We want a robot vacuum and mop with a dock, for people in flats who'd like clean floors without handling dust every day. The robot sweeps, vacuums and wipes in one run, then goes back to its station, which charges it and sucks out its dust. We plan 50,000 sets a year. Reckon on 60 ml of dust a day. The owner shouldn't have to deal with the collected dust more than once a month, and should be able to open the station with one hand, without holding it down. Hair that winds itself up must come off without tools.

The robot has to fit under furniture, so 105 mm tall at most, and no more than 385 mm across, soft brushes not counted. It should run for an hour on a charge at about 0.25 m/s, cross door sills of 10 mm, find its way in the dark and stay off the stairs. It should carry at least 200 ml of dust and 150 ml of water. Parking is never perfect, so charging and emptying must both still work when it stops 7 mm to either side of the line.

The station stands against a wall in a hallway: at most 310 wide, 220 deep and 360 mm tall, not counting the mains lead. Robot and station together should stay under 7 kg. It's for 127 V mains, rated at 950 W while it empties the robot. Many of these flats have no earth at the socket, so it has to be safe on a standard detachable two-wire lead. It also works while nobody is at home, so think about fire.

# The design

**What the floor and the hallway ask**

I allow 3.2 kg for the robot and 3.1 kg for the station. The hard cases are a sill under one wheel, a jammed roller, stalled wheels and the station's suction, for which I take 20 kPa. A month at 60 ml a day is 1.8 l, so the monthly store belongs in the station and only a few days' dust in the robot.

**A round robot that parks tail first**

A square front reaches further into corners, but its corners swing out when it turns. A round body turns within its own outline, and a side brush at the front right reaches into the corners. The body is 348 mm wide and 349 long over its bumper strip.

Parking nose first would put the emptying port through the moving bumper. So dust port and charging pads are at the rear, where dust and water share one drawer.

A camera is flatter than a lidar turret but needs light. The turret's top is at 95 mm, inside the limit. Turret and bumper both yield onto switches. The bumper moves 4 mm straight back, or 2.2 mm aside on ramps of about 30 degrees, so side knocks register too.

**Keeping the tyres on the ground**

The mop plate is only 3 mm above the floor, so with rigid wheels a higher ridge under it could lift a tyre. Each 65 mm wheel therefore sits on an arm with 28.6 mm of drop. A spring of about 12.6 N, on a lever of 43.1 mm against 62, presses the tyre down with 12.6 x 43.1 / 62 = 8.8 N. A stronger spring would take weight off the mop.

The arm is also the gear case. Three stages of 12:32 give 19:1, which with a 6,200 rpm motor means 1.1 m/s. A fourth, 12:38, makes it 60:1. Under load the wheel turns at 88 rpm: pi x 65 x 88 / 60 = 300 mm/s.

Half the robot's weight, 15.7 N, on the edge of a 10 mm sill needs 15.7 x 23.5 = 0.37 N m. The drive gives 0.35 lasting and 0.9 at peak. At that peak the third mesh carries 30 N on teeth 3 mm wide: 30 / (3 x 0.6 x 0.3) = 56 MPa, near what acetal bears. So the firmware must cut off a wheel that has stood still for half a second under power. Only on the dock may the wheels push on at a standstill, with (3.8 + 3) x 0.0325 / 2 = 0.11 N m each against tongues and gasket, well under the lasting 0.35.

**A roller that follows the floor**

A roller fixed to the chassis would dig into rugs and miss hollows. Mine hangs on a deck pivoted 56 mm ahead of it, free to sink 2 mm and rise 5. Its gearbox, 7.1:1, rides along. The last two meshes are 6.6 mm wide, because a jam at 0.3 N m puts 31 N on the teeth: 26 MPa.

The moving spout has to meet a still drawer. A foam seal rubbing on the drawer would wear, so a TPE bellows leads to a fixed frame and the foam sits there. The bellows must be very soft, because only the deck's weight pulls the roller down.

The guard unclips by hand. The roller's square end sits in a flared socket, so it tilts out.

**Dust, water and air in one drawer**

The dust chamber is about 67 x 85 x 46 mm, or 260 ml, and the tank 44 x 94 x 46, or 190 ml. Air leaves through foam and a pleated filter to the fan. A small pump feeds two nozzles over the mop, so water stops when the robot does. The 4 mm cloth has 3 mm of room, which presses it on the floor.

**Meeting the station 7 mm off the line**

The robot's pads are 25 mm wide and the tongues 7, so at 7 mm aside a tongue still lies wholly on its pad. The port's gasket spans 22 to 27 mm from its middle, the flange 18 to 31. At 7 mm aside, 2 mm of foam still seals on either side. Three infrared beams, 22 degrees apart, guide the robot in.

Docking has to overcome about 3.8 N from the tongues and up to 3 N from the gasket. The tyres give 17.6 x 0.5 = 8.8 N, less the mop's drag. That leaves 2 N for a cloth pressed down with 3 to 5 N, and a wet one can drag harder, so the tongues' springs or the foam must get softer.

**A station that stacks upward**

With the suction motor beside the bag, its 120 mm shroud and the 203 mm bag chamber make 323 mm, over the width limit. So the motor stands under the bag, and the height comes to 319 mm. A bag beats a cup, because emptying a cup raises dust. The chamber's walls are 3 mm for the suction; how far they and the lid give at 20 kPa has yet to be worked out.

The lid's magnets are 1.2 mm apart when shut and hold with about 8 N. At the finger notch that's 8 x 150 / 160, plus half the lid's weight: about 8 N. I estimate that 11 N would tip the station.

**Current, mains and fire**

Cleaning takes 2.1 A for the fan, 1.1 for the wheels, 0.6 for the roller and 0.5 for the rest: 4.3 A. With both wheels stalled it's 6.6 A. A common 3 A plug would overheat, so the pack has 8.5 A pins and 18 AWG cores. The pack is eight 18650 cells, 5.2 Ah.

The shells round the cells are PC-ABS V0. Every ABS piece in the station is V0 too: housings, chamber, lid and front panel, and the floor duct, which lies beside the power supply and in plain ABS would feed a fire there. The smoked front is PC V0 and the motor's shroud PP V0. Motor, supply and inlet are double-insulated types, and the motor has a thermal cut-out. A wall keeps its exhaust away from the electrics.

**Making 50,000 sets**

At this volume nearly every plastic piece is injection moulded. That asks for draft, walls of about 2 mm and round inside corners. Snap hooks have windows beneath them, so the mould needs no slide there. The bead that holds the side brush does need slides, and the slide for the station's exhaust slots also forms the spacers on its back. Axles and caster stem are cold headed, contacts and bumper spring stamped, gaskets die cut. The roller core is sawn from an extrusion.

Gears are acetal against nylon where they mesh, apart from a few acetal pairs in the reducers. Motors, fan, pump, lidar, pack, filter, bag and power supply are bought.

**Order of assembly, and what the owner reaches**

Wheel modules, brush deck, side gearbox and drawer are built aside. Sensors and modules go into the chassis from above, then the board, then the top shell with the lidar. Bumper, battery, roller and mop follow. Leads run between and over the modules, with loops at the arms and the deck. The station is built from its floor up.

The owner reaches drawer, filter, mop, roller, side brush and bag without tools. The battery cover has four screws.

**Check against the brief**

- Robot size: met, under 350 of 385 mm across and 95 of 105 tall.
- Station size: met with the lid shut, 275 of 310 wide, 319 of 360 tall and 217 of 220 deep from the sprung tongues to the spacers on its back. Missed in height with the lid fully open: it rises to about 468, so the station needs that room above it. Opened to 100 degrees, the lid would lean back to 227 mm. So it stops at 95, which takes 163 x (sin 10 - sin 5) = 14 mm off, and the two spacers keep it 4 mm clear of the wall, which makes 227 - 14 + 4 = 217 deep, shut or open. May it rise to 468?
- Mass: met as an estimate, 6.3 kg against 7; the first set must be weighed.
- Volume: the processes suit it; not costed.
- Speed: met, 0.30 m/s against 0.25.
- One hour: to be tested. 5.2 / 4.3 gives 73 minutes, with little reserve for ageing. Once the pack has lost a sixth of its capacity the hour is gone, so it needs larger cells or a fan that draws less.
- Dust and water on board: met, 260 and 190 ml against 200 and 150.
- Once a month: not shown. 2 l / 60 ml = 33 days, but only if the bag fills almost completely; if it clogs sooner, bag and chamber must grow. How long the drawer's filter stays clear, and how well the station still sucks with the bag nearly full, are to be tested.
- 10 mm sills: to be tested. The lowest edge of the bumper clears 11.7 mm and the caster's cheeks lift the nose, but the tyres need more than their lasting torque and, without a run-up, a grip of 23.5 / 22.5 = 1.04. That's twice what I take for docking, so the treads must hook onto the edge. On a slanting approach, pan heads on the two screws at the robot's sides could catch, at 8.9 mm, so these are countersunk, which clears 10.7 mm. A screw under the side brush would hang 3.7 mm above the floor, so the brush clips on, but its hub, at 5.5 mm, can still catch. Skids on both sides of it, clear of its turning arms and not drawn so far, must lift that corner, and the test must include slanting approaches.
- Darkness: met by the lidar. Things below its beam are left to the infrared sensors and the bumper.
- Stairs: to be tested forwards, missed in reverse. Four sensors guard the front and none the rear, so the robot must turn before it drives towards an edge. The firmware must let it back only over floor that the front sensors have crossed on the same run. Two more must look down at the rear, through openings in the mop. Their place between drawer, fan duct and charging pads and the way of their leads have to be worked out. Whether a wet or crooked cloth blinds them is to be tested too.
- 7 mm aside: met in geometry. The push against springs and foam is to be tested.
- One-handed opening: to be tested, 8 N against 11.
- Hair without tools: met at the roller and at the side brush, missed at the caster and wheels, which stay in the robot. A screw in the side brush would need a tool, so its soft hub snaps over a bead that stands out 0.6 mm. Whether that holds on rugs is to be tested. The caster must pull out and its roller come out of the fork, both by hand. What has to be worked out is a stem that snaps in from below and swivels freely, lets go at a hand's pull and yet holds when the robot drops off a sill. Removable wheels need new arms and wider wells: does the buyer insist?
- 127 V: met by the motor chosen, and by a supply for 100 to 240 V.
- 950 W: to be tested. The motor alone takes that, and the power supply adds up to about 35 W if the robot charges meanwhile: 985. IEC 60335-1 lets a motor-operated appliance of this size draw 15% above its rating, 950 x 1.15 = 1,092, but motors vary too.
- Safe on a two-wire lead: to be tested on the complete station.
- Fire: to be tested. Every ABS piece in the station is V0, but the filter foams in the motor's airstream still need a flame-retardant grade.

Two more weak spots: the bellows has no force to spare at the deck's lowest point, and the long, thin bumper retainer will be hard to fill. The bellows' pull must be measured, and its folds thinned if the roller hangs; the retainer's gates need a filling calculation.

**No eyes at the back, hair in the caster**

The two rear sensors, the skids beside the side brush and a caster that comes out by hand aren't in the model that follows yet. It can't be released before they are, the tests are passed and the buyer has answered on the open lid and the wheels.

design.py (build123d, millimetres) builds the pieces and their assembly, and ends with product, the parts list, where each made piece names the folder of its shop programs. Its other words: bodies: what moves as one, the first standing still; joins: how the copies of a body hold; joints: a tree, each at 0 in the pose drawn; stops: copies that meet at the end of a range; couples: gears, screws, belts and cables; followers: pushed along until they touch; springs: their two ends; cables: drawn only; order: each copy with the way it comes from, and how far; show: about six seconds of the product at work; slings: cloth or cord fast to two bodies; bends: pressed aside as the other moves; limbs: a latch, tab or flap that bends as part of its piece; yearly: how many are made in a year; spec: the ratings, loads, sizes and flows of such a product; drives: what moves each axis; tools: tool points with their payload. Part 1 of 5:

FILE: design.py
"""Robot vacuum and mop with its self-emptying station.

The robot's centre stands over the origin, its front is -y and its left +x; the station stands behind it.
"""
import math
from functools import cache

from build123d import *


SIDES = (1, -1)  # left, right
DRAFT = 0.6
WALL, THIN, RIB = 2.2, 1.8, 1.5
CORNER_R, STEP_R, ROOT_R = 1.1, 0.8, 0.6  # inside corners between walls, at low steps, and at the roots of ribs
SHUT_OFF, WINDOW_DRAFT = 5, 3.5  # degrees at which the halves of a mould close on each other, and that the edges of a window lean for it
PILOT, CLEAR, BOSS = 2.3, 3.2, 6.2  # for 2.9 thread-forming screws
SMALL_PILOT, SMALL_CLEAR, SMALL_BOSS, SUNK_HEAD = 1.75, 2.5, 5.0, 3.8  # for 2.2 thread-forming screws
PRESS = 0.04  # the core of a knurled pin or shaft is this much larger than its moulded hole
SQUEEZE = 0.9  # of foam 3 to 3.5 thick
PLAY, BARB = 0.2, 0.7
HOOK_BACK = 0.75  # the face of a hook over a window leans by so much, and with it the steel that reaches through
SPRUE_HOLE, SHELL_SPRUE, SMOKE_SPRUE_Z, UPPER_SPRUE = 7, (0, 42), 129, (10, 250)  # hidden places where a sprue is drilled out or cut off
CHASSIS_SPRUE, CHAMBER_GATE_Y = (0, -35), 246
BIN_GATE, GATE_GROOVE = (0, 105), (10, 0.6)  # the mark of the bin's gate runs in a groove of the floor: width, depth


def polar(r, angle, centre=(0, 0)):
    return centre[0] + r * math.cos(math.radians(angle)), centre[1] + r * math.sin(math.radians(angle))


def round_front(r, angle):
    """A place on the robot, by its angle from the front toward the left."""
    return polar(r, angle - 90)


def both(*places):
    """Each place on the left, and its twin on the right."""
    return [(side * x, y) for x, y in places for side in SIDES]


def turned(point, centre, angle):
    dx, dy = point[0] - centre[0], point[1] - centre[1]
    return polar(math.hypot(dx, dy), math.degrees(math.atan2(dy, dx)) + angle, centre)


def slope(angle):
    return math.tan(math.radians(angle))


# Robot skin
BODY_R, SKIRT_Z, SHOULDER_Z, SKIN_DRAFT = 174, 12.4, 69.7, 1
CREST_R, CREST_Z, LEDGE_Z = 149.5, 74.5, 70.8
DISC_R, DISC_Z, DISC_T = 144.5, 75, 2
CEILING_Z, DECK_Z = 70.3, 72.8
BUMPER_END = ((150, 3), (174, 12))  # the slanted end, from crest to wall
BUMPER_TRAVEL, BUMPER_GAP = 4, 5
BUMPER_SWAY = (2.2, 1.25)  # to either side, and rearward with it
STRIP_ANGLE, STRIP_Z, STRIP_T = 73, (16.5, 24), 1.6
WINDOW_W, WINDOW_H, WINDOW_R, WINDOW_Z = 53, 29, 8, 46
OVAL_W, OVAL_H, OVAL_ANGLE, OVAL_Z = 21, 37, 79.5, 43
VENTS, VENT_Z, VENT_PITCH, VENT_H, VENT_Y = 8, 26.5, 4.5, 2.2, (31, 96)
KEY_AT, KEY_W, KEY_L, KEY_TRAVEL, KEY_LIFT = (0, -104), 17, 45, 0.25, 0.5
KEY_STEMS = [(0, KEY_AT[1] + dy) for dy in (-10, 10)]
LIDAR_AT, CAGE_W, CAGE_R, CAGE_BORE = (0, -17), 77, 26, 65
CAP_W, CAP_R, CAP_Z, CAP_EDGE_Z, COLLAR_Z = 75, 25, 95, 89.5, 86
POST_R, POST_W, POST_BLEND, POST_TIP = 34.9, 3.8, 1.5, 2.6

# Chassis
FLOOR_UNDER, FLOOR_Z, CHASSIS_R, RIM_Z = 13.7, 16.2, 169, 21
TOWERS, TOWER_D, TOWER_Z = both((86, -92), (146, 48), (98, 125)), 11, 58
DISC_SCREWS, CUP_Z = both((45, -122), (88, 48), (80, 104)), 62
DISC_CLEAR = 2.8  # the disc's screws lie up to 260 apart, so their holes take up what two mouldings shrink differently
LUG_R, LUG_Z = 168, (FLOOR_UNDER - PLAY, 22)
LUGS = both(*(round_front(LUG_R, a) for a in (10, 33, 58)))
GUIDES, GUIDE_D = both((54, -151)), 4
KEEPERS, KEEPER_D, KEEPER_L, KEEPER_FLANGE = both((160, -6)), 5, THIN + 2 * PLAY, (12, 0.8)
BAY_X, BAY_Y, BAY_Z = 70, (-105.5, -64.5), 53
BAY_SCREWS = both((48, -111), (24, -59))
BATTERY = (135, 38, 38)  # eight 18650 cells, two by two by two
PACK_PLUG_AT, PACK_SOCKET_Z, NOOK_W, NOOK_Z = (33, -117.6), 31, 18, 40  # the pack plugs in at a nook of its bay
PACK_PITCH, PACK_SOCKET, PACK_MOUTH, PACK_TAIL = 3, (9.9, 5.3, 17), (8.7, 3.9, 6), 8  # Micro-Fit 3.0, three ways in one row
PACK_EARS, PACK_CATCH = (13.6, 3.6), (1.4, 3)  # across its panel ears, and their width; its catch's width and length
BOARD_X, BOARD_Y, BOARD_Z, BOARD_T, BOARD_CORNER = 74, (-124, -58), 59, 1.6, (24, 16)
BOARD_SCREWS = both((65, -74), (27, -71), (20, -101))
RADIO_AT, ANTENNA_AT = (-44, -96), (-116, -20)
SOCKETS = {  # where each lead leaves the main board's edge, and which way
    "left wheel": (65, -58, 90), "roller": (51, -58, 90), "fan": (37.5, -58, 90), "left contact": (17, -58, 90), "lidar": (0, -58, 90),
    "right contact": (-17, -58, 90), "lidar motor": (-37.5, -58, 90), "pump": (-51, -58, 90), "right wheel": (-65, -58, 90),
    "left sensors": (74, -85, 0), "right sensors": (-74, -85, 180), "battery": (61, -108, -90), "side brush": (-67, -108, -90),
    "left cliff": (27, -124, -90), "speaker": (13, -124, -90), "front sensor": (-12, -124, -90), "right cliff": (-27, -124, -90)}
CLIFFS, CLIFF = both((37, -148.5), (108, -88)), (14, 7, 12)
WALL_SENSORS, WALL_SENSOR = both((158.5, -30)), (8, 14, 41)
SENSOR_EAR, SENSOR_EAR_Z = 3.8, (21.5, 23.1)
FRONT_POSTS, FRONT_SENSOR_Z = both((12, -147)), 37
LEAF_SCREWS, LEAF_Z, LEAF_Y, LEAF_T, LEAF_H = both((12, -157.5)), 22.6, -162, 0.4, 8.4
LEAF_KINK, LEAF_ANGLE, LEAF_WING, LEAF_FOOT = 20, 5, 28, (32, 8)
SPEAKER_AT, SPEAKER_D = (62, -128), 28
CONTACT_X, CONTACT_Y, CONTACT_W, CONTACT_T, CONTACT_Z, CONTACT_SCREW_Y = 85.5, 143, 25, 0.4, (20, 36.4), 138.5
CONTACT_SCREWS, CONTACT_SEAT_Z = both((CONTACT_X, CONTACT_SCREW_Y)), CONTACT_Z[1] - CONTACT_T
DOCK_SENSOR, DOCK_EAR_T = (11, 6, 20), 1.6
MOP_Y, MOP_RAMP, MOP_R, MOP_Z, CLOTH_T = 44, 6, 172, (3, 11.4), 4
MOP_HOOKS, MOP_HOOK_W, NOZZLES = both((147, 62), (110, 115)), 10, both((62, 54))
SKIDS, SKID_Z = both((50, 146)), 5.2
VALVE_AT, VALVE_Z, VALVE = (-48, 52), 22.5, (12, 10)
TEE_AT, TEE_ARM = (0, 54, 56), 7
PUMP_AT, PUMP_Z, PUMP_D, PUMP_EAR, PUMP_BOSS_Z = (-108, 70), 31, 26, 18, 22

# Microswitch 13 x 6 with lever
SWITCH_PITCH, SWITCH_HINGE, SWITCH_LEVER, SWITCH_LIFT, SWITCH_T, SWITCH_PILOT = 6.5, (-5.4, 5.3), 10.8, 12.5, 5.8, 1.55
BUMP_ANGLE, BUMP_R, BUMP_Z = 51.5, 162.7, 24
LIFT_AT, LIFT_Z = (115, -48.9), 19.2

# Spur gears
FINE, COARSE, SHIFT, BACKLASH = 0.6, 0.8, 0.3, 0.12
PINION, GEAR, AXLE_GEAR, BRUSH_GEAR = 12, 32, 38, 26
FACE, LEVEL, FIRST, GEAR_PIN, PIN_BOSS = 3, 3.4, 2.4, 2, 4.6  # each stage lies one level above the last
WIDE_FACE = 6.6  # the roller's last two meshes: 26 MPa at the roots when it jams
CASE_T, PIN_SEAT, PIN_FLOOR = 2, GEAR_PIN + 0.06, 1  # each pin lies in a blind hole of the case and one of the cover
PIN_END_PLAY = 0.3  # of the deck's gear pins, so that the cover seats on the case and not on them
STAGE = FINE * (PINION + GEAR) / 2

# Motors: can, length, boss, boss height, screw from the axis, thread, shaft, shaft length
WHEEL_MOTOR = (24.4, 30.8, 6.4, 1.6, 8.5, 2, 2, 6)
ROLLER_MOTOR = (27.7, 37.8, 10, 2, 8, 2.5, 2.3, 6)
BRUSH_MOTOR = (32, 19.5, 6.4, 1.6, 8.5, 2, 2, 6)
LIDAR_MOTOR = (24.4, 12.3, 6, 1.2, 8.5, 2, 2, 8)

# Wheel module. Arm sizes are (rearward, upward) from the axle, and outward from the case's inner face.
TYRE_D, TYRE_W, HUB_D, TREADS, AXLE_D, AXLE_TIP_D = 65, 18, 56, 20, 5, 4.6
JOURNAL_D = AXLE_D - 0.04  # the bushes have the bore of ISO 2795, and the play and the zinc come off the axle
AXLE_Z, ARM_X, ARM_H, WHEEL_W = TYRE_D / 2, 125, 18.5, -19
PIVOT_Y, PIVOT_D, PIVOT_X, DROP = -62, 4, (82, 152), 26
PIVOT_Z = FLOOR_Z + PIVOT_D / 2
PIVOT = (PIVOT_Y, PIVOT_Z - AXLE_Z)
TRAIN_ANGLE, LAST_STAGE = 169, COARSE * (PINION + AXLE_GEAR) / 2
WHEEL_TRAIN = [polar(LAST_STAGE + k * STAGE, TRAIN_ANGLE) for k in (3, 2, 1, 0)] + [(0, 0)]  # motor to axle
FINGER_R, ARM_SLOT_Y = 1.3, (-68, 23.5)
FINGER = [turned((y, FLOOR_Z + FINGER_R - AXLE_Z), PIVOT, DROP) for y in (12, 28)]  # lies on the floor at full drop
ARM_SCREWS = [(-40, -11), (-66, -1), turned((19, 13.4 - AXLE_Z), PIVOT, DROP)]
TRIP, HORN, HORN_D = (PIVOT_Y + 3, PIVOT[1] + 6.5), (-53, 28.8), 3
SPRING_X, SPRING_D, SPRING_L, SPRING_WIRE, ANCHOR_L = 135, 7, 66, 0.8, 14  # the spring's length is taken inside its hooks, over both pins
HOUSING_Y, HOUSING_STEP, HOUSING_Z = (-77, 38.5), (101.5, -30), 68.1
HOUSING_SCREWS = [(80, -71), (154, 14), (115, 40.5)]
HOUSING_BOSS_Z, LEDGE_Y, LEDGE_DROP = 26, -60, 4.5

# Caster
CASTER_AT, WELL_R, WELL_Z, STEM_D, STEM_Z = (0, -134), 20.5, 30.2, 4, 42
CASTER_D, CASTER_W, TRAIL, CASTER_PIN = 20, 13, 8, 3

# Brush deck. Gear case sizes are (rearward, upward) from the roller.
ROLLER_Y, ROLLER_Z, ROLLER_R, CORE_D, CORE_X, SQUARE = 14, 19, 19, 18, 75, 7
ARCH_R, DECK_X, DECK_LOW = 20.6, 82, 5.7
DECK_PIVOT_Y, DECK_ARM_X, TRUNNION_D, SADDLE_X = -42, 38, 5, 44
SINK, FLOAT, DECK_ARM_LOW, REST_Y = 2, 5.5, 17.5, -17  # degrees down and up; its weight presses the roller on the floor
DECK_EARS, DECK_CASE_H, SOCKET_D = [(-26, 0), (26, 0)], 13, 13
SOCKET_MOUTH, SOCKET_FLARE, SOCKET_LAND, ROLLER_TILT = 3, 12, 2, 7.5
SPOUT_X, SPOUT_Y, SPOUT_Z = (-18, 46), 41, 39
BELLOWS_LAP, FOLDS, FOLD, FRAME_X, FRAME_Y, FRAME_Z = 4, 3, 3.4, (-25, 53), (55.9, 57.9), 44
LIP_AT, LIP_W, LIP_T, LIP_ANGLE = (25.1, 0.8), 9, 1, 45  # the rubber lip behind the roller, from its lower edge
GUARD_HOOK_X, GUARD_T, BEARING_X, CAP_SIDE = 62, 2, -82.6, 14
DECK_IDLER = polar(FINE * GEAR, 110)
DECK_GEAR = polar(STAGE, 125, DECK_IDLER)
DECK_MOTOR_ANGLE = 190
DECK_TRAIN = [polar(STAGE, DECK_MOTOR_ANGLE, DECK_GEAR), DECK_GEAR, DECK_IDLER, (0, 0)]
DECK_COVER_SCREW = (-29, 13)

# Side brush. Gear case sizes run along the train from the brush
BRUSH_AT, BRUSH_HEADING, BRUSH_Z, SLEEVE_R = (-102, -112), -63, 7.5, 44
BRUSH_R = 92
SIDE_ANGLE, SIDE_H, SIDE_SHAFT, SIDE_SQUARE, SIDE_NECK_Z = -26, 16.2, 7, 4.8, 11.9
SIDE_TRAIN = [(FINE * (PINION + BRUSH_GEAR) / 2 + k * STAGE, 0) for k in (3, 2, 1, 0)] + [(0, 0)]
SIDE_EARS = [(5, 13.4), (32, 13.9), (31, -13.9)]

# Lidar unit
HEAD_D, HEAD_Z, LIDAR_PLATE_Z, BELT_Z, BELT_D = 62, (62.5, 89), 60, 66, 1.5
LIDAR_MOTOR_X, HEAD_PULLEY_R, MOTOR_PULLEY_R = -52, 28.5, 3
LIDAR_EARS = [polar(41, a) for a in (70, 110, 205, 335)]
TURRET_PEGS, TURRET_Z, TURRET_FLOAT = [polar(39, a) for a in (45, 135, 225, 315)], 66.5, 0.9
TURRET_FINGER, TURRET_FINGER_D, TURRET_SWITCH_AT, TURRET_LEVER = (0, 35), 3, (0, 26, 68.3), 11

# Bin, tank and fan
BIN_X, BIN_Y, BIN_R, BIN_Z, BIN_T = 70.2, 60, 173, (16.4, 64.8), 2
NOTCH_X, NOTCH_Y, FILTER_X, FILTER_Y = 22, 149, (46, 50, 61.5), (63.5, 137)
INLET_X, INLET_Z, OUTLET_Y, OUTLET_Z = (-15, 43), (22, 36), (68, 110), (19.5, 29)
PORT_W, PORT_H, PORT_Z, PORT_Y, PORT_FLANGE = 35, 20, 32, 172, 31
GRIP_X, GRIP_Y = 50, 158
FLAP_Y, FLAP_Z, FLAP_PIN, FLAP_OPEN = 151.4, 44.6, 1.5, 70
TUNNEL_X, TUNNEL_Z = 19.7, (19.3, 48.2)
HATCH_X, HATCH_Y, FILL_AT, FILL_D = (-14, 63), (FILTER_Y[0] - 1, FILTER_Y[1] + 1), (-46, 120), 18
LID_GRIP_AT = (HATCH_X[0] + 28, sum(HATCH_Y) / 2)
FILL_TAB = (12, 23, 1.4)  # width, reach from the plug's axis, thickness
LATCH_X, LATCH_Y, LATCH_T, LIP_Z, THUMB_Z = 10, 166, 1.3, 67.2, 55
INLET_FLAP_X = (-8, 14, 36)
FAN_AT, FAN_D, FAN_Z, FAN_EYE, DUCT_X, DUCT_Z = (107, 84), 62, 34, 30, 72.2, 32
FAN_EARS = [polar(34.5, a) for a in (0, 125, 235)]

# Station skin
STATION_X, STATION_Y, BOW_R, FRONT_R, REAR_R = 137.5, (162, 322), 420, 22, 6
FOOT_Z, SEAM_Z, TOP_Z, LID_Z = 1.5, 167, 305, (305.8, 319)
PANEL_X, PANEL_Z, PANEL_R, PANEL_T, PANEL_GAP = 128.5, (118, 300), (34, 44), 1.9, 0.7
PANEL_SAG = 16  # of the lower edge, from side to middle
LIGHT_W, LIGHT_H, LIGHT_Z = 30, 2.6, 284.5
SMOKE_Z, SMOKE_Y, SMOKE_T, HOLLOW_R, HOLLOW_Y = 146, 221.5, 2, 204, 194
FIELD_X, FIELD_Z, BAND_Z = (40, 80), (72, 103), (35, 64)
FLANK_RIBS_Z, EDGE_RIBS_X, SMOKE_RIB = (22, 70, 80, 112, 122), (14, 42, 70), (1.2, 2)  # they show through the smoked front
NOTCH_W, NOTCH_H, NOTCH_DEPTH = (51, 35), 9, 6

# Station inside
BASE_Z = FOOT_Z + WALL
PILLARS, PILLAR_D = both((119, 205), (119, 302)), 18
FEET = both((96, 212), (98, 304))
HINGE_Y, HINGE_Z, HINGE_X, HINGE_R, HINGE_PIN, KNUCKLE_W, LID_OPEN = 325.5, 305.4, 80, 3.3, 3, 20, 95
SPACERS, SPACER_D, SPACER_Y = both((100, 150)), (16, 12), 357  # they keep the open lid 4 mm clear of the room's wall
MAGNETS, MAGNET, MAGNET_SUNK = both((45, 175.5)), (6, 3), 1.1  # the lid's pair is sunk, so that one finger opens it
PANEL_TABS = both((45, 272), (85, 195))
FRONT_SCREWS, SHELF_Z = both((108, 189)), 12
TONGUE_Z, TONGUE_KEY_Y, NOSE_Y, TONGUE_W, TONGUE_T = 32, 185, (160, 179.5), 7, 0.4
PLUNGER_W, PLUNGER_H, PLUNGER_ROOF, PLUNGER_TAIL, PLUNGER_STROKE = 8, 7.6, 2.2, 3, (-3.5, 2.5)  # out, and further in
PLUNGER_SPRING_Y, PLUNGER_SPRING_D, PLUNGER_WIRE = (163, 183), 4.6, 0.4
SUCTION_AT, SUCTION_D, SUCTION_Z, MOUNT_D, SHROUD_R, SHROUD_Z = (-68, 255), 104, (44, 156), 112, 60, 164
SHROUD_EARS = [polar(SHROUD_R + 4, a, SUCTION_AT) for a in (20, 150, 240)]
NECK_D, PEDESTAL_D, PEDESTAL_Z = 60, 50, 38
HOOD_X, HOOD_Y, HOOD_Z, EXHAUST_FOAM_T, MOTOR_LEADS_Y = 37, 61.5, 58, 10, (256, 261.5)  # the shroud's way to the exhaust slots
LEAD_PLUG, LEAD_PLUGS = (16, 6, 6), [(10, 178, 0), (92, 216, 90)]  # in the leads of lamp and bag switch: place and heading
BEND_AT, RISER_AT, RISER_D, RISER_Z, NOZZLE_Y = (0, 210), (108, 255), 32, (46, 244), 180
RISER_WALL = 1.8
CHANNEL_Z = (PORT_Z - PORT_H / 2, PORT_Z + PORT_H / 2)
CHANNEL_SCREWS = [(13, 240), (62, 211), (122, 273)]
CLEANING_AT, CLEANING_D = (72, 240), 24
CHAMBER_X, CHAMBER_Y, CHAMBER_Z, CHAMBER_T, BAG_INLET_Z = (-123, 78), (186, 307), 177, 3, 262  # the walls bear 20 kPa of suction
CHAMBER_SCREWS = [(-108, 202), (52, 202), (20, 296)]
BAG_SWITCH_AT, BAG_LEVER, COLLAR_W = (64.25, 255), 2.8, 64
BAG_LEAD_AT = (BAG_SWITCH_AT[0] - 11, BAG_SWITCH_AT[1])
CONTROL_AT, CONTROL_SIZE, CONTROL_Z = (52, 232), (68, 40), 52
CONTROL_SCREWS = [(-26, -8), (26, 8)]
CONTROL_SOCKETS = {"supply": (14, 15), "relay": (2, 15), "bag switch": (-10, 15), "lamp": (-22, 15), "emitters": (-12, -15), "tongues": (8, -15)}
BEACON_AT, BEACON_R, BEACON_Z, BEACON_SPLAY, BEACON_SLIT, EMITTER_PITCH = (0, 238), (20, 40), 53, 22, 3, 5.5  # the beams fan out from BEACON_AT
SUPPLY_AT, SUPPLY, SUPPLY_HOLES, SUPPLY_Z = (38, 290), (76.2, 50.8, 25), (69.9, 44.5), 12  # open frame, 3 by 2 inches
SUPPLY_SCREWS = [(SUPPLY_AT[0] + a * SUPPLY_HOLES[0] / 2, SUPPLY_AT[1] + b * SUPPLY_HOLES[1] / 2) for a in SIDES for b in SIDES]
RELAY_AT, RELAY, RELAY_EAR = (91.5, 290.4), (27.4, 32.2, 20), 21.85  # T90 relay with flanges
INLET_AT, INLET_SIZE, INLET_PANEL = (40, 80), (27.5, 32), 2  # cut-out and panel of a snap-in IEC inlet with fuse
EXHAUST_X, EXHAUST_Z, EXHAUST_PITCH, EXHAUSTS = -98, (12, 52), 6, 11


# ---------------------------------------------------------------- outlines and features that many pieces share

CUT, COMMON, ASIDE = Mode.SUBTRACT, Mode.INTERSECT, Mode.PRIVATE


def poly(*points, r=0):
    area = sum(a[0] * b[1] - a[1] * b[0] for a, b in zip(points, points[1:] + points[:1]))
    face = Face(Wire.make_polygon(points if area > 0 else points[::-1]))
    return Sketch([face.fillet_2d(r, face.vertices()) if r else face])


def rect(x0, x1, y0, y1, r=0):
    return poly((x0, y0), (x1, y0), (x1, y1), (x0, y1), r=r)


def plate(width, depth, r=0):
    return rect(-width / 2, width / 2, -depth / 2, depth / 2, r)


def disc(d, at=(0, 0), bore=0):
    with BuildSketch(mode=ASIDE) as s:
        with Locations(at):
            Circle(d / 2)
            if bore:
                Circle(bore / 2, mode=CUT)
    return s.sketch


def hull(*circles):
    """The outline of a band drawn round circles (x, y, r), given anticlockwise."""
    leave = []
    for (x0, y0, r0), (x1, y1, r1) in zip(circles, circles[1:] + circles[:1]):
        leave.append(math.degrees(math.atan2(y1 - y0, x1 - x0) - math.acos((r0 - r1) / math.hypot(x1 - x0, y1 - y0))))
    with BuildSketch(mode=ASIDE) as s:
        with BuildLine():
            for k, (x, y, r) in enumerate(circles):
                start, after = leave[k - 1], circles[(k + 1) % len(circles)]
                CenterArc((x, y), r, start, (leave[k] - start) % 360)
                Line(polar(r, leave[k], (x, y)), polar(after[2], leave[k], after))
        make_face()
    return s.sketch


def pill(width, length):
    return hull((0, (width - length) / 2, width / 2), (0, (length - width) / 2, width / 2))


def sector(r0, r1, a0, a1, centre=(0, 0)):
    """Part of a ring, between two angles from the robot's front."""
    inner, outer = ([polar(r, a - 90, centre) for a in (a0, (a0 + a1) / 2, a1)] for r in (r0, r1))
    with BuildSketch(mode=ASIDE) as s:
        with BuildLine():
            ThreePointArc(*outer)
            Line(outer[2], inner[2])
            ThreePointArc(*inner[::-1])
            Line(inner[0], outer[0])
        make_face()
    return s.sketch


def outer_corners(outline):
    """The corners of an outline that point outward."""
    found = []
    for face in outline.faces():
        for vertex in face.vertices():
            around = [face.is_inside(Vector(vertex) + Vector(polar(0.1, angle))) for angle in range(10, 360, 30)]
            found += [vertex] * (sum(around) < 5)
    return found


def edges_at(body, *places):
    """The edge nearest to each place."""
    return [body.edges().sort_by_distance(at)[0] for at in places]


def gear_outline(teeth, module, shift):
    """Involute teeth of 20 degrees; one tooth points along +x."""
    pressure = math.radians(20)
    pitch = module * teeth / 2
    base, tip, root = pitch * math.cos(pressure), pitch + module * (1 + shift), pitch - module * (1.25 - shift)
    thick = module * (math.pi / 2 + 2 * shift * math.tan(pressure)) - BACKLASH / 2

    def half(r):
        at = math.acos(min(base / r, 1))
        return math.degrees(thick / (2 * pitch) + math.tan(pressure) - pressure - math.tan(at) + at)

    radii = (root, (max(root, base) + tip) / 2, tip)
    step, edges = 360 / teeth, []
    for k in range(teeth):
        rising, falling = ([polar(r, k * step + way * half(r)) for r in radii] for way in (-1, 1))
        edges += [Edge.make_three_point_arc(*rising), Edge.make_line(rising[2], falling[2]),
                  Edge.make_three_point_arc(*falling[::-1]), Edge.make_line(falling[0], polar(root, (k + 1) * step - half(root)))]
    return Sketch([Face(Wire(edges))])


def strip_profile(start, heading, legs, thickness, radius):
    """The side view of a bent strip. legs: straight length, bend angle, straight length ...; the strip lies left of its way."""
    with BuildSketch(mode=ASIDE) as s:
        for k, step in enumerate(legs):
            if k % 2 == 0:
                end = polar(step, heading, start)
                add(poly(start, end, polar(thickness, heading + 90, end), polar(thickness, heading + 90, start)))
            else:
                centre = polar(radius + thickness, heading + 90, start) if step > 0 else polar(radius, heading - 90, start)
                first = heading if step > 0 else heading + 180
                add(sector(radius, radius + thickness, *sorted((first, first + step)), centre))
                end, heading = turned(start, centre, step), heading + step
            start = end
    return s.sketch


class Pad(BasePartObject):
    """An outline extruded from z0 to z1 over its plane; it narrows toward z1 by the draft."""

    def __init__(self, outline, z0, z1, draft=DRAFT, plane=Plane.XY, mode=Mode.ADD):
        way, solids = Vector(0, 0, math.copysign(1, z1 - z0)), []
        for face in outline.faces():
            solid = Solid.extrude(Pos(0, 0, z0) * face, (0, 0, z1 - z0))
            if draft:
                solid = solid.draft([f for f in solid.faces() if abs(f.normal_at().Z) < 0.5], Plane((0, 0, z0), z_dir=way), draft)
            solids.append(plane.location * solid)
        super().__init__(Part(Compound(solids).wrapped), mode=mode)


class Slab(Pad):
    """An extrusion without draft."""

    def __init__(self, outline, z0, z1, plane=Plane.XY, mode=Mode.ADD):
        super().__init__(outline, z0, z1, 0, plane, mode)


class Pocket(BasePartObject):
    """A Pad that is cut away, with a round corner between its walls and its floor at z1."""

    def __init__(self, outline, z0, z1, draft=DRAFT, r=CORNER_R, mode=CUT):
        with BuildPart(mode=ASIDE) as room:
            Pad(outline, z0, z1, draft)
            fillet(room.edges().group_by(Axis.Z)[0 if z1 < z0 else -1], r)
        super().__init__(room.part, mode=mode)


class Rooted(BasePartObject):
    """A Pad that stands on a floor at z0, with its root rounded into that floor."""

    def __init__(self, outline, z0, z1, draft=DRAFT, r=CORNER_R):
        box, under = outline.bounding_box(), z0 - math.copysign(1, z1 - z0)
        floor = rect(box.min.X - 2 * r, box.max.X + 2 * r, box.min.Y - 2 * r, box.max.Y + 2 * r)
        with BuildPart(mode=ASIDE) as wall:
            Pad(outline, z0, z1, draft)
            root = wall.edges().group_by(Axis.Z)[-1 if z1 < z0 else 0]
            Slab(floor, under, z0)
            fillet([edge for edge in wall.edges() if any((edge @ 0.5 - other @ 0.5).length < 0.001 for other in root)], r)
            Slab(floor, under, z0, mode=CUT)
        super().__init__(wall.part)


class Turned(BasePartObject):
    """A profile of (radius, height) revolved about its plane's z; the corners with the numbers in rounds are rounded."""

    def __init__(self, *profile, rounds=(), plane=Plane.XY, mode=Mode.ADD):
        section = poly(*profile).face()
        if rounds:
            section = section.fillet_2d(STEP_R, [section.vertices().sort_by_distance(profile[k])[0] for k in rounds])
        solid = Solid.revolve(Plane.XZ.location * section, 360, Axis.Z)
        super().__init__(Part(Compound([plane.location * solid]).wrapped), mode=mode)


class Peg(Turned):
    """A round post or core pin, d across at z0 and drafted toward z1."""

    def __init__(self, d, z0, z1, draft=DRAFT, plane=Plane.XY, mode=Mode.ADD):
        super().__init__((0, z0), (d / 2, z0), (d / 2 - abs(z1 - z0) * slope(draft), z1), (0, z1), plane=plane, mode=mode)


class Rod(Peg):
    """A plain cylinder."""

    def __init__(self, d, z0, z1, plane=Plane.XY, mode=Mode.ADD):
        super().__init__(d, z0, z1, 0, plane, mode)


class Bore(Turned):
    """A plain hole from its mouth to its end, with a lead-in if one is given."""

    def __init__(self, d, mouth, end, lead=0, plane=Plane.XY):
        entry = [(d / 2 + lead, mouth), (d / 2, mouth + math.copysign(lead, end - mouth))] if lead else [(d / 2, mouth)]
        super().__init__((0, mouth), *entry, (d / 2, end), (0, end), plane=plane, mode=CUT)


class Cored(Turned):
    """A deep hole whose core pin is drafted from the mouth down to a straight land that grips."""

    def __init__(self, d, mouth, end, lead=0, land=2.7):
        way = math.copysign(1, end - mouth)
        flare = max(abs(end - mouth) - land, 0) * slope(1)
        entry = [(d / 2 + flare + lead, mouth)] * bool(lead) + [(d / 2 + flare, mouth + way * lead)] + [(d / 2, end - way * land)] * bool(flare)
        super().__init__((0, mouth), *entry, (d / 2, end), (0, end), mode=CUT)


class Hook(BasePartObject):
    """A snap arm along z, its face on y = 0. The barb lies on an edge at (gap, z1) with a ramp, so that a hand's pull frees it; the root stands back."""

    def __init__(self, width, z0, z1, gap, ramp=45, nose=3.3, back=0.15, mode=Mode.ADD):
        tip = [(gap + BARB, z1 + BARB * slope(ramp)), (gap + BARB, z1 + BARB + 0.4), (-0.4, z1 + nose), (-RIB + 0.2, z1 + nose)]
        with BuildPart(mode=ASIDE) as arm:
            Slab(poly((-RIB - 0.2 - back, z0), (-back, z0), (0, z1 - gap * slope(ramp)), *tip), -width, width, Plane.YZ)
            Pad(plate(width, 10), z0, z1 + nose, mode=COMMON)
        super().__init__(arm.part, mode=mode)


ALONG_X = Plane.YZ  # outlines in (y, z), extruded along x
ALONG_Y = Plane.XZ  # outlines in (x, z), extruded along -y


def along_x(y, z):
    return Plane((0, y, z), x_dir=(0, 1, 0), z_dir=(1, 0, 0))


def along_y(x, z):
    return Plane((x, 0, z), x_dir=(-1, 0, 0), z_dir=(0, 1, 0))


def mirrored(piece, plane):
    with BuildPart() as twin:
        add(piece)
        mirror(about=plane, mode=Mode.REPLACE)
    return twin.part


# ---------------------------------------------------------------- robot: chassis and skin

BUMP_SWITCHES = [Pos(*round_front(BUMP_R, side * BUMP_ANGLE), BUMP_Z) * Rot(0, 0, 180 + side * BUMP_ANGLE) for side in SIDES]
LIFT_SWITCHES = [Pos(side * LIFT_AT[0], LIFT_AT[1], LIFT_Z) * Rot(0, 0, 180) for side in SIDES]
SIDE_FRAME = Pos(*BRUSH_AT, 0) * Rot(0, 0, SIDE_ANGLE)
SIDE_FEET = [turned((BRUSH_AT[0] + x, BRUSH_AT[1] + y), BRUSH_AT, SIDE_ANGLE) for x, y in SIDE_EARS[:2]]
FAN_SCREWS = [(FAN_AT[0] + x, FAN_AT[1] + y) for x, y in FAN_EARS]
LIDAR_SCREWS = [(LIDAR_AT[0] + x, LIDAR_AT[1] + y) for x, y in LIDAR_EARS]
PUMP_SCREWS = [(PUMP_AT[0] + side * PUMP_EAR, PUMP_AT[1]) for side in SIDES]
SENSOR_SCREWS = [*((x, y + CLIFF[1] / 2 + SENSOR_EAR) for x, y in CLIFFS), *((x, y + math.copysign(WALL_SENSOR[1] / 2 + SENSOR_EAR, x)) for x, y in WALL_SENSORS)]
SWITCH_SCREW = Pos(SWITCH_PITCH / 2, 0)
TURRET_SWITCH = Pos(*TURRET_SWITCH_AT) * Rot(180, 0, 0)
TURRET_SCREWS = [(LIDAR_AT[0] + x, LIDAR_AT[1] + y) for x, y in TURRET_PEGS]
ANCHOR_Y, SPRING_Z = HORN[0] - HORN_D + SPRING_L, AXLE_Z + HORN[1]
MOP_HOOK_PLACES = [Pos(x, y) * Rot(0, 0, math.copysign(90, x)) for x, y in MOP_HOOKS]
OVAL_PLANES = [Plane((0, 0, OVAL_Z), x_dir=(*polar(1, side * OVAL_ANGLE), 0), z_dir=(*round_front(1, side * OVAL_ANGLE), 0)) for side in SIDES]


def wall_r(z, inset=0):
    """The radius of the robot's wall at a height."""
    return BODY_R - inset - (z - SKIRT_Z) * slope(SKIN_DRAFT)


def wall_layer(outer, inner, z0, z1):
    """The profile of a layer that follows the wall, between two insets."""
    return (wall_r(z0, inner), z0), (wall_r(z0, outer), z0), (wall_r(z1, outer), z1), (wall_r(z1, inner), z1)


def rim_profile(lip_z):
    """Wall, sloped rim and inner lip, which bumper and top shell share."""
    under_z = SHOULDER_Z - 1.7
    return ((wall_r(SKIRT_Z, WALL), SKIRT_Z), (BODY_R - 0.5, SKIRT_Z), (wall_r(SKIRT_Z + 0.5), SKIRT_Z + 0.5), (wall_r(SHOULDER_Z - 0.5), SHOULDER_Z - 0.5),
            (wall_r(SHOULDER_Z) - 0.5, SHOULDER_Z + 0.1), (CREST_R + 0.7, CREST_Z), (CREST_R + 0.1, CREST_Z - 0.6), (CREST_R, lip_z),
            (CREST_R + THIN, lip_z), (CREST_R + THIN + 0.1, CREST_Z - 2.4), (wall_r(under_z, WALL), under_z))


def ahead_of_split(shift):
    """All that lies ahead of the bumper's slanted ends, moved rearward by shift."""
    (x0, y0), (x1, y1) = BUMPER_END
    far = (x1 + (x1 - x0), y1 + (y1 - y0) + shift)
    near = (x0 - (x1 - x0), y0 - (y1 - y0) + shift)
    return poly((-far[0], -200), (far[0], -200), far, near, (-near[0], near[1]), (-far[0], far[1]))


def kite(d, way=1):
    """The window in which a peg of the bumper floats: straight back, or to either side up a ramp of 30 degrees that centres it again."""
    (x, y), r, end = BUMPER_SWAY, d / 2 + PLAY, PLAY - 0.05
    return hull((0, way * end, r), (way * x, way * y, r), (0, way * (BUMPER_TRAVEL - end), r), (-way * x, way * y, r))


def nook(grow):
    """The plan of the room beside the pack, for its lead and plug."""
    x, y = PACK_PLUG_AT
    return rect(x - NOOK_W / 2 - grow, x + NOOK_W / 2 + grow, y - 4.4 - grow, BAY_Y[0] + 6, 1.5 + grow)


def pack_window():
    """The panel cut-out for a three-way Micro-Fit 3.0, with slots for its ears and a notch for its catch, which keys it."""
    width, depth, _ = PACK_SOCKET
    with BuildSketch(mode=ASIDE) as window:
        Rectangle(width + 2 * PLAY, depth + 2 * PLAY)
        Rectangle(PACK_EARS[0] + 2 * PLAY, PACK_EARS[1] + 2 * PLAY)
        with Locations((0, depth / 2)):
            Rectangle(PACK_CATCH[0] + 2 * PLAY, 2 * (BARB + PLAY))
    return window.sketch


def switch_seat(z0):
    """A pedestal for a microswitch that lies on z = 0, with a pin for one of its holes; a screw takes the other. z0 is the floor below it."""
    with BuildPart(mode=ASIDE) as seat:
        Pad(hull((-SWITCH_PITCH / 2, 0, 1.5), (SWITCH_PITCH / 2, 0, 2.3)), z0, 0)
        with Locations((-SWITCH_PITCH / 2, 0)):
            Turned((0, 0), (0.95, 0), (0.95, 2.6), (0.6, 3.2), (0, 3.2))
    return seat.part

@cache
def make_chassis():
    """The floor with its wells, bay, towers and seats"""
    with BuildSketch() as floor:
        add(disc(2 * CHASSIS_R, (0, BUMPER_TRAVEL)))
        add(disc(2 * wall_r(FLOOR_Z, WALL + 0.3)), mode=COMMON)
    with BuildSketch() as rim:
        add(sector(CHASSIS_R - THIN - 0.3, CHASSIS_R - 0.3, -46, 46, (0, BUMPER_TRAVEL)))
        for side in SIDES:
            for a0, a1 in ((101, 116), (126, 142)):
                add(sector(CHASSIS_R - THIN, CHASSIS_R, *sorted((side * a0, side * a1))))
    with BuildSketch() as openings:
        tyre_x = ARM_X + WHEEL_W - 1.5
        for side in SIDES:
            add(poly(*((side * x, y) for x, y in ((tyre_x, -35), (ARM_X - PLAY, -35), (ARM_X - PLAY, ARM_SLOT_Y[0]), (148.5, ARM_SLOT_Y[0]), (148.5, ARM_SLOT_Y[1]),
                                                  (ARM_X + 0.5, ARM_SLOT_Y[1]), (ARM_X + 0.5, 35.8), (tyre_x, 35.8)))))
        add(poly((-95, -13.5), (70, -13.5), (70, -20), (99.5, -20), (99.5, 45.5), (70, 45.5), (70, 42.5), (-95, 42.5), r=1.2))
        add(rect(FRAME_X[0] + 1.5, FRAME_X[1] - 1.5, SPOUT_Y - 2, FRAME_Y[0] - 2.4, 1.2))  # under the bellows
        with Locations(*GUIDES):
            add(kite(GUIDE_D))
        with Locations(*CLIFFS):
            Rectangle(CLIFF[0] - 3, CLIFF[1] - 2)
        with Locations(*MOP_HOOK_PLACES):
            add(rect(-MOP_HOOK_W / 2 - 0.5, MOP_HOOK_W / 2 + 0.5, -3.2, 0.2))
        with Locations(SPEAKER_AT):
            Circle(1.5)
            for r, count in ((5, 7), (9.7, 14)):
                with PolarLocations(r, count):
                    Circle(1.5)
        with Locations(*(place for x, y in HOUSING_SCREWS for place in both((x, y)))):
            Circle(CLEAR / 2)
        with Locations(*SIDE_FEET, *FAN_SCREWS):
            Circle(SMALL_CLEAR / 2)
        with Locations(BRUSH_AT):
            Circle(SIDE_SHAFT / 2 + 2.2)
        with Locations(CHASSIS_SPRUE):
            Circle(SPRUE_HOLE / 2)
    with BuildSketch() as ribs:
        for side in SIDES:
            add(rect(side * (BIN_X + 0.4), side * (BIN_X + 0.4 + THIN), BIN_Y - 2.2, OUTLET_Y[0] - 4.6))  # the bin's rails
            add(rect(side * (BIN_X + 0.4), side * (BIN_X + 0.4 + THIN), OUTLET_Y[1] + 4.6 if side > 0 else BIN_Y, CONTACT_Y - 5))
            add(rect(side * (BIN_X - 3), side * (BIN_X + 1), BIN_Y - 2.2, BIN_Y + 0.4 - 0.45))
            for x, way in zip(PIVOT_X, (-1, 1)):
                add(rect(side * (x + way * 0.1), side * (x + way * (0.1 + RIB)), PIVOT_Y - 3, PIVOT_Y + 3))  # end stops of the pivot pin
            add(rect(side * 8, side * (8 + RIB), BAY_Y[1], -18))
        add(rect(DUCT_X + 0.1, DUCT_X + THIN, OUTLET_Y[0] + PLAY, OUTLET_Y[1] - PLAY))  # sill behind the duct's gasket
        for places, size, play in ((CLIFFS, CLIFF, PLAY), (WALL_SENSORS, WALL_SENSOR, PLAY), ([VALVE_AT], VALVE, -0.5)):
            with Locations(*places):
                Rectangle(size[0] + 2 * RIB, size[1] + 2 * RIB)
                Rectangle(size[0] + play, size[1] + play, mode=CUT)
        add(rect(VALVE_AT[0] - 4, VALVE_AT[0] + 4, VALVE_AT[1], BIN_Y), mode=CUT)
        add(disc(SPEAKER_D + 2 * RIB + 0.1, SPEAKER_AT, SPEAKER_D + 0.1))
    with BuildSketch() as bay:
        add(rect(-BAY_X, BAY_X, *BAY_Y, 3))
        with Locations((0, sum(BAY_Y) / 2)):  # ribs that centre the pack, and leave 0.5 a side for its wrap
            with GridLocations(BATTERY[0] + 5.8, 0, 2, 1):
                Rectangle(4, 1, mode=CUT)
            with GridLocations(110, BATTERY[1] + 5.8, 2, 2):
                Rectangle(1, 4, mode=CUT)
    with BuildPart() as chassis:
        Slab(floor.sketch, FLOOR_UNDER, FLOOR_Z)
        Pad(rim.sketch, FLOOR_Z, RIM_Z)
        Slab(ribs.sketch, FLOOR_Z, FLOOR_Z + 3)
        Rooted(rect(-BAY_X - 2, BAY_X + 2, BAY_Y[0] - 2, BAY_Y[1] + 2, 5), FLOOR_Z, BAY_Z + 2)
        Rooted(nook(2), FLOOR_Z, NOOK_Z + 2)
        with Locations(CASTER_AT):
            Rooted(disc(2 * WELL_R + 4), FLOOR_Z, WELL_Z + 2)
            Rooted(disc(STEM_D + 4.4), WELL_Z + 2, STEM_Z)
        with Locations(*TOWERS):
            Rooted(disc(TOWER_D), FLOOR_Z, TOWER_Z)
        for places, z0, z1 in ((BOARD_SCREWS, BAY_Z + 2, BOARD_Z), (FRONT_POSTS, WELL_Z + 2, FRONT_SENSOR_Z), (LEAF_SCREWS, FLOOR_Z, LEAF_Z), (BAY_SCREWS, FLOOR_Z, RIM_Z + 1),
                               (PUMP_SCREWS, FLOOR_Z, PUMP_BOSS_Z), (CONTACT_SCREWS, FLOOR_Z, CONTACT_SEAT_Z), (SENSOR_SCREWS, FLOOR_Z, SENSOR_EAR_Z[0]),
                               (KEEPERS, FLOOR_Z, RIM_Z)):
            with Locations(*places):
                Peg(SMALL_BOSS, z0, z1)
        with Locations(*both((CONTACT_X, CONTACT_Y - CONTACT_T))):
            Pad(rect(0.3 - CONTACT_W / 2, CONTACT_W / 2 - 0.3, -2.3, 0), FLOOR_Z, CONTACT_SEAT_Z - 0.6)  # this wall backs the contact
        for x, way in zip(FRAME_X, SIDES):  # the inlet's frame slides into these
            Pad(rect(x - way * 1.9, x + way * 3, FRAME_Y[0] - 1.9, FRAME_Y[1] + 1.9), FLOOR_Z, FRAME_Z - 8)
            Pad(rect(x - way * 0.3, x + way * 4, FRAME_Y[0] - 0.26, FRAME_Y[1] + 0.26), FRAME_Z - 8, FLOOR_Z, mode=CUT)
        for x, y in SKIDS:  # without the mop, a full bin tips the robot onto these
            with BuildPart():
                Slab(poly((y - 16, FLOOR_UNDER), (y - 3, SKID_Z), (y + 3, SKID_Z), (y + 12, FLOOR_UNDER)), x - 2, x + 2, ALONG_X)
                Pad(rect(x - 1.1, x + 1.1, y - 20, y + 20), FLOOR_UNDER, 0, mode=COMMON)
        with Locations(*both((SADDLE_X, DECK_PIVOT_Y))):
            Pad(plate(3.6, TRUNNION_D + 5), FLOOR_Z, ROLLER_Z + TRUNNION_D / 2 + 0.1)
            Pad(plate(5, TRUNNION_D + 0.3), ROLLER_Z + 3, ROLLER_Z - TRUNNION_D / 2 - 0.05, mode=CUT)
        with Locations(*both((DECK_ARM_X, REST_Y - 1.5))):
            Slab(plate(6, 3), FLOOR_Z, DECK_ARM_LOW - (REST_Y - DECK_PIVOT_Y) * slope(SINK))  # the deck's arms rest here when the robot is lifted
        with Locations(*NOZZLES):
            Peg(3.3, FLOOR_Z, FLOOR_Z + 6)
            Bore(1.3, FLOOR_UNDER, FLOOR_Z + 6)
        for places, z in ((BUMP_SWITCHES, BUMP_Z), (LIFT_SWITCHES, LIFT_Z)):
            with Locations(*places):
                add(switch_seat(FLOOR_Z - z))
                with Locations(SWITCH_SCREW):
                    Bore(SWITCH_PILOT, 0, FLOOR_UNDER - z, 0.2)
        with BuildPart(mode=CUT):
            Pad(bay.sketch, FLOOR_UNDER, BAY_Z)
            Pocket(rect(-BAY_X, BAY_X, *BAY_Y, 3), FLOOR_UNDER, BAY_Z, mode=COMMON)
        Pad(nook(0), FLOOR_UNDER, NOOK_Z, mode=CUT)
        with Locations(PACK_PLUG_AT):
            Slab(pack_window(), NOOK_Z, NOOK_Z + 2, mode=CUT)
        with Locations(*CONTACT_SCREWS):
            Cored(SMALL_PILOT, CONTACT_SEAT_Z, CONTACT_SEAT_Z - 6, 0.3)
            Peg(2.6, FLOOR_UNDER, CONTACT_SEAT_Z - 7.6, mode=CUT)
        with Locations(CASTER_AT):
            Pocket(disc(2 * WELL_R), FLOOR_UNDER, WELL_Z)
            Bore(STEM_D + PLAY, STEM_Z, WELL_Z, 0.3)
        with Locations(*TOWERS):
            Peg(TOWER_D - 3.2, FLOOR_UNDER, TOWER_Z - 2, mode=CUT)
            Bore(CLEAR, TOWER_Z, TOWER_Z - 2)
        for places, z0, z1 in ((BOARD_SCREWS, BOARD_Z, BAY_Z), (FRONT_POSTS, FRONT_SENSOR_Z, WELL_Z), (LEAF_SCREWS, LEAF_Z, FLOOR_UNDER), (BAY_SCREWS, FLOOR_UNDER, RIM_Z + 1),
                               (PUMP_SCREWS, PUMP_BOSS_Z, FLOOR_UNDER), (SENSOR_SCREWS, SENSOR_EAR_Z[0], FLOOR_UNDER),
                               (KEEPERS, FLOOR_UNDER, RIM_Z)):
            with Locations(*places):
                Bore(SMALL_PILOT, z0, z1, 0.3)
        Slab(openings.sketch, FLOOR_UNDER, FLOOR_Z, mode=CUT)
        with Locations(BIN_GATE):
            Pad(rect(-GATE_GROOVE[0] / 2, GATE_GROOVE[0] / 2, -GATE_GROOVE[0] / 2, BODY_R, 4), FLOOR_Z, FLOOR_Z - GATE_GROOVE[1], 45, mode=CUT)
        with BuildSketch(mode=ASIDE) as notches:
            for x, y in LUGS:
                add(hull((x, y + BUMPER_TRAVEL / 2, SMALL_BOSS / 2 + BUMPER_SWAY[0] + 0.7), (x * 1.04, y * 1.04, 7.5)))
        Pad(notches.sketch, FLOOR_UNDER, RIM_Z + 1, -DRAFT, mode=CUT)
    return chassis.part


def vents():
    with BuildSketch(mode=ASIDE) as slots:
        with Locations(*[(sum(VENT_Y) / 2, VENT_Z + k * VENT_PITCH) for k in range(VENTS)]):
            RectangleRounded(VENT_Y[1] - VENT_Y[0], VENT_H, 0.8)
    return slots.sketch


@cache
def make_top_shell():
    """The deck under the disc, and the rear wall with its rim and vents."""
    deck_r = DISC_R - 2.4
    bay_wall = BIN_X + 0.5
    with BuildPart() as shell:
        Turned(*rim_profile(LEDGE_Z - 2), rounds=(-2, -1))
        for side in SIDES:  # the wall steps in behind the bumper's end
            Pad(sector(wall_r(SHOULDER_Z, 7.7), wall_r(SHOULDER_Z, 0.6), *sorted((side * 94, side * 96.2))), SHOULDER_Z - 0.6, FLOOR_Z + 0.3)
        Pad(ahead_of_split(BUMPER_GAP), SKIRT_Z - 1, CREST_Z + 1, mode=CUT)
        for side in SIDES:
            Pad(sector(wall_r(SHOULDER_Z, 7.5), wall_r(SHOULDER_Z, 5), *sorted((side * 90.8, side * 95.7))), SHOULDER_Z - 2.4, FLOOR_Z + 0.3)
        fillet(edges_at(shell, *[(*round_front(wall_r(SHOULDER_Z, 5), side * 94.8), SHOULDER_Z / 2) for side in SIDES]), STEP_R)
        Turned((0, CEILING_Z), (deck_r - 2.2, CEILING_Z), (deck_r - 2, LEDGE_Z - 2), (CREST_R + THIN, LEDGE_Z - 2), (CREST_R + THIN, LEDGE_Z), (deck_r + 0.2, LEDGE_Z), (deck_r, DECK_Z), (0, DECK_Z), rounds=(1, 5))
        fillet(edges_at(shell, (0, CREST_R, LEDGE_Z)), STEP_R)
        with BuildPart(mode=ASIDE) as inside:
            for side in SIDES:
                wall = rect(side * bay_wall, side * (bay_wall + WALL), BIN_Y, 157)
                Pad(wall, CEILING_Z, DUCT_Z + 1)
                Slab(wall, CEILING_Z, SHOULDER_Z + 2)
                with BuildPart():  # under the deck its root is round
                    Rooted(wall, CEILING_Z, DUCT_Z + 1)
                    Rod(2 * DISC_R, 0, CEILING_Z, mode=COMMON)
            with Locations(*TOWERS):
                Peg(BOSS + 0.3, SHOULDER_Z + 2, TOWER_Z)
            Slab(rect(-LATCH_X - 2, LATCH_X + 2, LATCH_Y + PLAY, BIN_R - 1.2), LIP_Z, SHOULDER_Z)  # the bin's latch catches here
            Turned((0, 0), (wall_r(0, 1), 0), (wall_r(SHOULDER_Z - 1, 1), SHOULDER_Z - 1), (CREST_R + 1, CREST_Z - 1), (CREST_R + 1, LEDGE_Z - 1), (deck_r - 1, LEDGE_Z - 1), (deck_r - 1, DECK_Z - 1), (0, DECK_Z - 1), mode=COMMON)
        add(inside.part)
        under_ledge = [(x, math.sqrt((DISC_R + 1) ** 2 - x ** 2)) for x in (bay_wall, bay_wall + WALL)]
        fillet(edges_at(shell, *[(x, y, LEDGE_Z - 2) for x, y in both(*under_ledge)]), ROOT_R)
        with Locations(*both((SADDLE_X, DECK_PIVOT_Y))):
            Pad(plate(3.4, TRUNNION_D + 4), CEILING_Z, ROLLER_Z + TRUNNION_D / 2 + PLAY)  # closes the deck's saddle
        with Locations((-BIN_X, ROLLER_Y)):
            Pad(plate(8, 3.2), CEILING_Z, ROLLER_Z + ARCH_R + 2 + (ROLLER_Y - DECK_PIVOT_Y) * math.sin(math.radians(FLOAT)))  # the deck's upper stop
        with Locations((sum(FRAME_X) / 2, FRAME_Y[1] - 0.6)):
            Pad(plate(16, 2), CEILING_Z, FRAME_Z + PLAY)  # holds the inlet's frame down
        with Locations(*both(*((SPRING_X + side * (ANCHOR_L / 2 - 1.4), ANCHOR_Y) for side in SIDES))):
            Pad(plate(2, 2.2), CEILING_Z, SPRING_Z + HORN_D / 2 + PLAY)  # these keep the wheel springs' anchor pins in
        with Locations(*LIDAR_SCREWS):
            Peg(SMALL_BOSS, CEILING_Z, CUP_Z)
            Cored(SMALL_PILOT, CUP_Z, CEILING_Z, 0.3)
        with Locations(*[(x, y + TURRET_FLOAT / 2) for x, y in TURRET_SCREWS]):  # the lidar's cage slides in these slots
            Pad(pill(KEEPER_D + 3.8, KEEPER_D + 3.8 + TURRET_FLOAT), CEILING_Z, TURRET_Z - KEEPER_L + PLAY)
            Pad(pill(KEEPER_D + 0.3, KEEPER_D + TURRET_FLOAT + 0.1), TURRET_Z - KEEPER_L + PLAY, DECK_Z, -DRAFT, mode=CUT)
        with Locations(TURRET_SWITCH):
            add(switch_seat(TURRET_SWITCH_AT[2] - CEILING_Z))
            with Locations(SWITCH_SCREW):
                Bore(SWITCH_PILOT, 0, TURRET_SWITCH_AT[2] - DECK_Z, 0.2)
        with Locations(*DISC_SCREWS):
            Rooted(disc(SMALL_BOSS + 3.6), CEILING_Z, CUP_Z, r=ROOT_R)
            Peg(SMALL_BOSS + 0.5, DECK_Z, CUP_Z + 2, mode=CUT)
            Bore(DISC_CLEAR, CUP_Z, CUP_Z + 2)
        with Locations(*TOWERS):
            Bore(PILOT, TOWER_Z, TOWER_Z + 10.5, 0.4)
        with Locations(LIDAR_AT):
            Bore(CAGE_BORE, DECK_Z, CEILING_Z)
            Slab(rect(-TURRET_FINGER_D, TURRET_FINGER_D, 0, TURRET_FINGER[1] + TURRET_FINGER_D, 1), CEILING_Z, DECK_Z, mode=CUT)
        with Locations(SHELL_SPRUE):
            Bore(SPRUE_HOLE, DECK_Z, CEILING_Z)
        with Locations(KEY_AT):
            Slab(pill(KEY_W + 0.4, KEY_L + 0.4), CEILING_Z, DECK_Z, mode=CUT)
        with BuildPart(mode=ASIDE) as notches:
            Pad(rect(-bay_wall - 0.6, bay_wall + 0.6, 140, 180), SKIRT_Z - 1, LIP_Z)
            with Locations(*both((CONTACT_X, CONTACT_Y))):
                Pad(plate(CONTACT_W + 1.6, 40), SKIRT_Z - 1, CONTACT_Z[1] + 0.8)
                Pad(plate(DOCK_SENSOR[0] + 1.6, 38), SKIRT_Z - 1, CONTACT_Z[1] + DOCK_SENSOR[2] + 0.4)
            with Locations(*both((bay_wall + 1, CONTACT_Y))):
                Pad(plate(8, 39), SKIRT_Z - 1, CONTACT_Z[1] + 0.8)
            Turned(*wall_layer(-2, WALL + 0.02, SKIRT_Z - 1, LIP_Z), mode=COMMON)
        add(notches.part, mode=CUT)
        with BuildPart(mode=ASIDE) as slots:
            Slab(vents(), -BODY_R - 2, BODY_R + 2, ALONG_X)
            Turned(*wall_layer(-2, WALL + 1, SKIRT_Z, SHOULDER_Z), mode=COMMON)
        add(slots.part, mode=CUT)
    return shell.part


@cache
def make_top_disc():
    under = DISC_Z - DISC_T
    with BuildPart() as top:
        Turned((0, under), (DISC_R - THIN - 0.1, under), (DISC_R - THIN, LEDGE_Z + PLAY + 0.5), (DISC_R - THIN + 0.5, LEDGE_Z + PLAY), (DISC_R, LEDGE_Z + PLAY), (DISC_R - 0.1, DISC_Z), (0, DISC_Z))
        fillet(top.edges().group_by(Axis.Z)[-1], 1.2)
        with Locations(LIDAR_AT):
            Slab(plate(CAGE_W + 2, CAGE_W + 2, CAGE_R + 1), under, DISC_Z, mode=CUT)
        with Locations(KEY_AT):
            Slab(pill(KEY_W + 1, KEY_L + 1), under, DISC_Z, mode=CUT)
        with Locations(*DISC_SCREWS):
            Peg(SMALL_BOSS - 0.2, under, CUP_Z + 2)
            Bore(SMALL_PILOT, CUP_Z + 2, under, 0.3)
    return top.part


TACT_Z, TACT_H = BOARD_Z + BOARD_T, 5
KEY_FLANGE = (CEILING_Z - KEY_LIFT - 1.2, CEILING_Z - KEY_LIFT)


@cache
def make_key():
    """The pill key, dished along its whole top; its stems stand on two tactile switches."""
    top = DISC_Z + 0.3
    with BuildPart() as key:
        Pad(pill(KEY_W, KEY_L), KEY_FLANGE[1], top)
        fillet(key.edges().group_by(Axis.Z)[-1], 0.8)
        Pad(pill(KEY_W - 4, KEY_L - 4), top, top - 0.6, 60, mode=CUT)
        Slab(pill(KEY_W + 3, KEY_L + 3), *KEY_FLANGE)  # flange, clear of the deck so that no switch is held down
        Pocket(pill(KEY_W - 3, KEY_L - 3), KEY_FLANGE[0], top - 2.2, r=STEP_R)
        with Locations(*[(x - KEY_AT[0], y - KEY_AT[1]) for x, y in KEY_STEMS]):
            Rooted(disc(2.8), top - 2.2, TACT_Z + TACT_H, r=ROOT_R)
    return key.part


def cage_posts(depth, grow=0):
    with BuildSketch(mode=ASIDE) as posts:
        with PolarLocations(POST_R, 4):
            RectangleRounded(depth + grow, POST_W + grow, 0.8)
    return posts.sketch


def post_blend(z):
    """The round foot with which a post spreads along the ring."""
    edge = POST_W / 2 - 0.1
    with BuildSketch(mode=ASIDE) as foot:
        add(rect(-edge - POST_BLEND + 0.3, edge + POST_BLEND - 0.3, z, z + POST_BLEND - 0.3))
        with Locations(*both((edge + POST_BLEND, z + POST_BLEND))):
            Circle(POST_BLEND, mode=CUT)
    with BuildPart(mode=ASIDE) as blend:
        Slab(foot.sketch, POST_R - POST_W / 2 + 0.4, POST_R + POST_W / 2 - 0.4, ALONG_X)
    return blend.part


@cache
def make_lidar_cage():
    """It floats in the disc's opening: a knock on the cap slides it back onto a switch, whose lever returns it."""
    top = DISC_Z - 0.4
    with BuildPart() as cage:
        Slab(plate(CAGE_W, CAGE_W, CAGE_R), DECK_Z, top)
        chamfer(cage.edges().group_by(Axis.Z)[-1], 0.5)
        Bore(CAGE_BORE, top, DECK_Z, 0.4)
        Pad(cage_posts(POST_W), top, COLLAR_Z)
        Pad(cage_posts(POST_TIP, -0.3), COLLAR_Z, COLLAR_Z + 2.5)
        with PolarLocations(0, 4):
            add(post_blend(top))
        with Locations(*TURRET_PEGS):
            Peg(SMALL_BOSS - 0.2, DECK_Z, TURRET_Z)
            Cored(SMALL_PILOT, TURRET_Z, top - 1, 0.3)
        with Locations(TURRET_FINGER):
            Peg(TURRET_FINGER_D, DECK_Z, TURRET_SWITCH_AT[2] - SWITCH_T + 1)
    return cage.part


@cache
def make_lidar_cap():
    shoulder = CAP_EDGE_Z + 2.5
    with BuildPart() as cap:
        Pad(plate(CAP_W, CAP_W, CAP_R), CAP_EDGE_Z, shoulder, 3)
        Pad(plate(CAP_W - 0.26, CAP_W - 0.26, CAP_R - 0.13), shoulder, CAP_Z, 42)
        fillet(cap.edges().group_by(Axis.Z)[-1], 1.5)
        Pad(plate(CAP_W - 3.6, CAP_W - 3.6, CAP_R - 1.8), CAP_EDGE_Z, CAP_Z - 2, 25, mode=CUT)
        Pad(disc(2 * POST_R + 1, bore=CAGE_BORE + 0.4), CAP_Z - 2, COLLAR_Z, 1.5)  # the round collar under the cap
        with PolarLocations(0, 4):
            Slab(rect(25, CAP_W / 2 - 1.5, -12.5, 12.5) - disc(CAGE_BORE + 2), CAP_EDGE_Z, CAP_Z - 2)  # ties the collar to the rim
        Pad(cage_posts(POST_TIP, 2.2), CAP_EDGE_Z + 1, COLLAR_Z)
        Slab(cage_posts(POST_TIP, -0.25), COLLAR_Z, COLLAR_Z + 2.5, mode=CUT)
    return cap.part
